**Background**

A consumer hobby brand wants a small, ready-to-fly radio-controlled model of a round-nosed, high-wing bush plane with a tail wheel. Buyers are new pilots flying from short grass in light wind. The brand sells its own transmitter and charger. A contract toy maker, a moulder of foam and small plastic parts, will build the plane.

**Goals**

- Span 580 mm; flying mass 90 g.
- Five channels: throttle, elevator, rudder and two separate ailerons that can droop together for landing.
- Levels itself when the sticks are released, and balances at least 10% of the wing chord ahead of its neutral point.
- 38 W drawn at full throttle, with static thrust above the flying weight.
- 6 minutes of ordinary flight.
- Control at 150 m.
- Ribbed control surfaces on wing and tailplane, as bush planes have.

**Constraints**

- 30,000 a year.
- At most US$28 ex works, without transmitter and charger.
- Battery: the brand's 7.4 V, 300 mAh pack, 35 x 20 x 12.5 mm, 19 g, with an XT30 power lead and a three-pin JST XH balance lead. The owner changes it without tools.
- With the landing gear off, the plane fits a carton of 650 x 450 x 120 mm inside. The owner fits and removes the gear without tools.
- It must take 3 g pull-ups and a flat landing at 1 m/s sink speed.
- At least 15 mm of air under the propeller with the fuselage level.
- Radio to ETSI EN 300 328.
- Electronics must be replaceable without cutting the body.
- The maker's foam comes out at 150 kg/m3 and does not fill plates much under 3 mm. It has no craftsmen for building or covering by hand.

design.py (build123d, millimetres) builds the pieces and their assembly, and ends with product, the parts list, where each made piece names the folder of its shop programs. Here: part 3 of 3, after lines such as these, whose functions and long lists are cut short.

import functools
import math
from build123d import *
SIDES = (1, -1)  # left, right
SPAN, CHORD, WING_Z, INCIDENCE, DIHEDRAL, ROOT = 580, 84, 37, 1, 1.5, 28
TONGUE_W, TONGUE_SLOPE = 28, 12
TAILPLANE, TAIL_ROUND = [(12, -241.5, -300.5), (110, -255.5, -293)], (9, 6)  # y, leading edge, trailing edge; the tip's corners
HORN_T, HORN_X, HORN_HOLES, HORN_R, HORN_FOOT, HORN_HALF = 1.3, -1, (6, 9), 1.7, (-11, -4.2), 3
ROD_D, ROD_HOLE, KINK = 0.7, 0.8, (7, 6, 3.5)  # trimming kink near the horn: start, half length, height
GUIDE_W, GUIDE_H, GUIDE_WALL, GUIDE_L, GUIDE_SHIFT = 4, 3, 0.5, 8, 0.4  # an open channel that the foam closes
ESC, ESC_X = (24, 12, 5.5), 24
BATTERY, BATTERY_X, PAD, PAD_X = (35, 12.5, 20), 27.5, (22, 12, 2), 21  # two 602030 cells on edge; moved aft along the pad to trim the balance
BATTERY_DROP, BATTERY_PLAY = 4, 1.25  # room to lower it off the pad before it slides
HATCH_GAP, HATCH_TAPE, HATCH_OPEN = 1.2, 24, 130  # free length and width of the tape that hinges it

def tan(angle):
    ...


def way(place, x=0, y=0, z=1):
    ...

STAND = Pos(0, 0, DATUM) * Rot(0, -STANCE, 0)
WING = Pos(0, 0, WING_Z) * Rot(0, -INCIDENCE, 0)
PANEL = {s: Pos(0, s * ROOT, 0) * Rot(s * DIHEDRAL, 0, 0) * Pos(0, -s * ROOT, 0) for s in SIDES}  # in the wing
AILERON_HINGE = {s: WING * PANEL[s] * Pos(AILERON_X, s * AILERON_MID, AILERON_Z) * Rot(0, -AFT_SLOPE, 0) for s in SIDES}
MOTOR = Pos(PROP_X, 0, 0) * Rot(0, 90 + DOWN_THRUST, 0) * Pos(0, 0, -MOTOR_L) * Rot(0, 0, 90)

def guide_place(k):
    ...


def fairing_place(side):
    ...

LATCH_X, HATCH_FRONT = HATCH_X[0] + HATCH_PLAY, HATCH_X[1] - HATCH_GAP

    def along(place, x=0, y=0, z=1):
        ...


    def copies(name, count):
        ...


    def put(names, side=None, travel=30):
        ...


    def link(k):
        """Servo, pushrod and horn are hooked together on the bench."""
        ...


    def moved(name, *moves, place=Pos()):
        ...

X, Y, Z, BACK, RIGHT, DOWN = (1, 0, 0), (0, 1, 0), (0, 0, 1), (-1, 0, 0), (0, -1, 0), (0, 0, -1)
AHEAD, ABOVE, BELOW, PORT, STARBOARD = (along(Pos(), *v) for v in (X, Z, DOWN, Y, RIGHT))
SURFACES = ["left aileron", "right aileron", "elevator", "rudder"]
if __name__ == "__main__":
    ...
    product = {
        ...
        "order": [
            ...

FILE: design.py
            # Each guide is hooked under its rod and slid along it into its notch
            *[moved(f"Rod guide-{k - 1}", (0, 0, GUIDE_L + 2), (0, -GUIDE_H - 1, 0), (math.copysign(40, way(guide_place(k), *X).Y), 0, 0), place=guide_place(k)) for k in (2, 3)],
            put(["Firewall-1", "Wing seat-1", "Gear socket-1", "Tail socket-1"], PORT, 50),
            put("Left shell-1", PORT, 50),
            {"group": "tailplane", "steps": [put("Tailplane-1"), put("Elevator tape-1", BELOW)]},
            put("@tailplane", PORT, 2 * TAILPLANE[-1][0]),
            put("Elevator-1", ABOVE, 40),
            put("Fin-1", ABOVE, 40),
            put("Rudder-1", PORT),
            put("Rudder tape-1", STARBOARD),
            # Speed controller and board go in, and come out for repair, through the cabin opening; both are held by peelable adhesive
            moved("Speed controller-1", (0, 0, 0.3), (3 - ESC_X, 0, 0), (0, 0, 7), (-26, 0, 0), (0, 0, 40)),
            {"group": "radio", "steps": [put("Control board-1"), put([*copies("Board socket", 4), "Throttle socket-1"], ABOVE)]},
            put("@radio", ABOVE, 40),
            {"group": "motor", "steps": [
                put(["Motor base-1", "Motor stator-1", "Motor windings-1", "Motor bell-1", "Motor magnets-1", "Motor clip-1", *copies("Motor bearing outer", 2), *copies("Motor bearing inner", 2)]),
                put("Motor cross-1", along(MOTOR, *DOWN)), put(copies("Motor screw", 4), along(MOTOR, *DOWN))]},  # with thread-locking compound
            put("@motor", along(MOTOR)),
            put(copies("Mount screw", 4), along(MOTOR), 35),
            {"group": "motor lead", "steps": [put("Motor socket-1"), put("Motor plug-1", along(MOTOR))]},
            put("@motor lead", along(MOTOR), 45),
            put("Cowl-1", AHEAD, 50),
            put("Hatch frame-1", BELOW),
            put([*copies("Lead plug", 4), "Throttle plug-1"], ABOVE, 50),
            {"group": "wing", "steps": [
                put("Wing-1"), put(["Spar-1", *copies("Strut seat", 2)], BELOW), put("Wing tongue-1", BELOW), put("Wing tab-1", along(WING)),
                *[step for k, s in enumerate(SIDES) for step in (
                    link(k), put(f"@{SURFACES[k]} link", along(WING * PANEL[s], *DOWN)), put(f"{SURFACES[k].capitalize()}-1", along(AILERON_HINGE[s])))],
                put(copies("Aileron tape", 2), ABOVE), put(copies("Lead tape", 2), BELOW)]},
            {"put": ["@wing"], "path": [list(way(STAND * WING, -8, 0, 8 * tan(TONGUE_SLOPE))), list(way(STAND * WING, 0, 0, 40))]},
            put("Wing screw-1", along(WING)),
            put(copies("Strut", 2), BELOW, 20),
            put(copies("Strut screw", 4), BELOW, 15),
            put("Propeller-1", along(MOTOR)),
            put("Spinner-1", along(MOTOR)),
            {"group": "main gear", "steps": [
                put("Main gear-1"),
                *[step for k, side, other in ((1, PORT, STARBOARD), (2, STARBOARD, PORT)) for step in (
                    {"group": f"wheel {k}", "steps": [put(f"Wheel hub-{k}"), put(f"Tyre-{k}", other)]}, put(f"@wheel {k}", side), put(f"Wheel cap-{k}", side))]]},
            put("@main gear", BELOW),
            *[put(f"Gear fairing-{k}", along(fairing_place(s), *DOWN), 8) for k, s in zip((1, 2), SIDES)],
            {"group": "tail gear", "steps": [put("Tail gear-1"), put("Tail wheel-1", PORT), put("Tail cap-1", PORT)]},
            put("@tail gear", BELOW),
            put("Battery pad-1", BELOW),
            # The battery is slid forward clear of its pad and then pressed up on it; the power is plugged in last, outside the bay
            moved("Battery-1", (0, 0, -BATTERY_DROP), (HATCH_FRONT - BATTERY_X - BATTERY[0] / 2 - 1, 0, 0), (0, 0, -35)),
            put("Balance plug-1", BELOW),
            {"group": "power lead", "steps": [put("Power socket-1"), put("Power plug-1", AHEAD)]},
            put("@power lead", BELOW),
            # The hatch is taped on at the factory, and the user puts the battery in through it
            {"put": ["Hatch-1"], "path": [list(way(STAND, HATCH_GAP - 0.1, 0, 0)), list(way(STAND, 0, 0, -30))]},
            put("Hatch tape-1", BELOW),
        ],
        "show": [
            {"move": {"left aileron": 20, "right aileron": -20, "rudder": 25, "propeller": 360}, "seconds": 1},
            {"move": {"left aileron": -20, "right aileron": 20, "rudder": -25, "elevator": -25, "propeller": 1080}, "seconds": 1.2},
            {"move": {"left aileron": 0, "right aileron": 0, "rudder": 0, "elevator": 0, "propeller": 2160}, "seconds": 0.8, "steady": True},
            {"move": {"roll": 120, "left aileron": -15, "right aileron": -15, "propeller": 4320}, "seconds": 1.5, "steady": True},
            {"move": {"roll": 400, "elevator": 25, "propeller": 7920}, "seconds": 1.5, "steady": True},
        ],
        "tolerances": {"Horn": {"features": [{"at": [HORN_X, 0, -h], "d": ROD_HOLE, "size": [0, 0.06]} for h in HORN_HOLES]}},
        "spec": {"grams": 90, "size": [None, SPAN, None], "volts": 7.4, "watts": 38, "run_hours": 0.1},  # watts at full throttle, hours in ordinary flight
    }
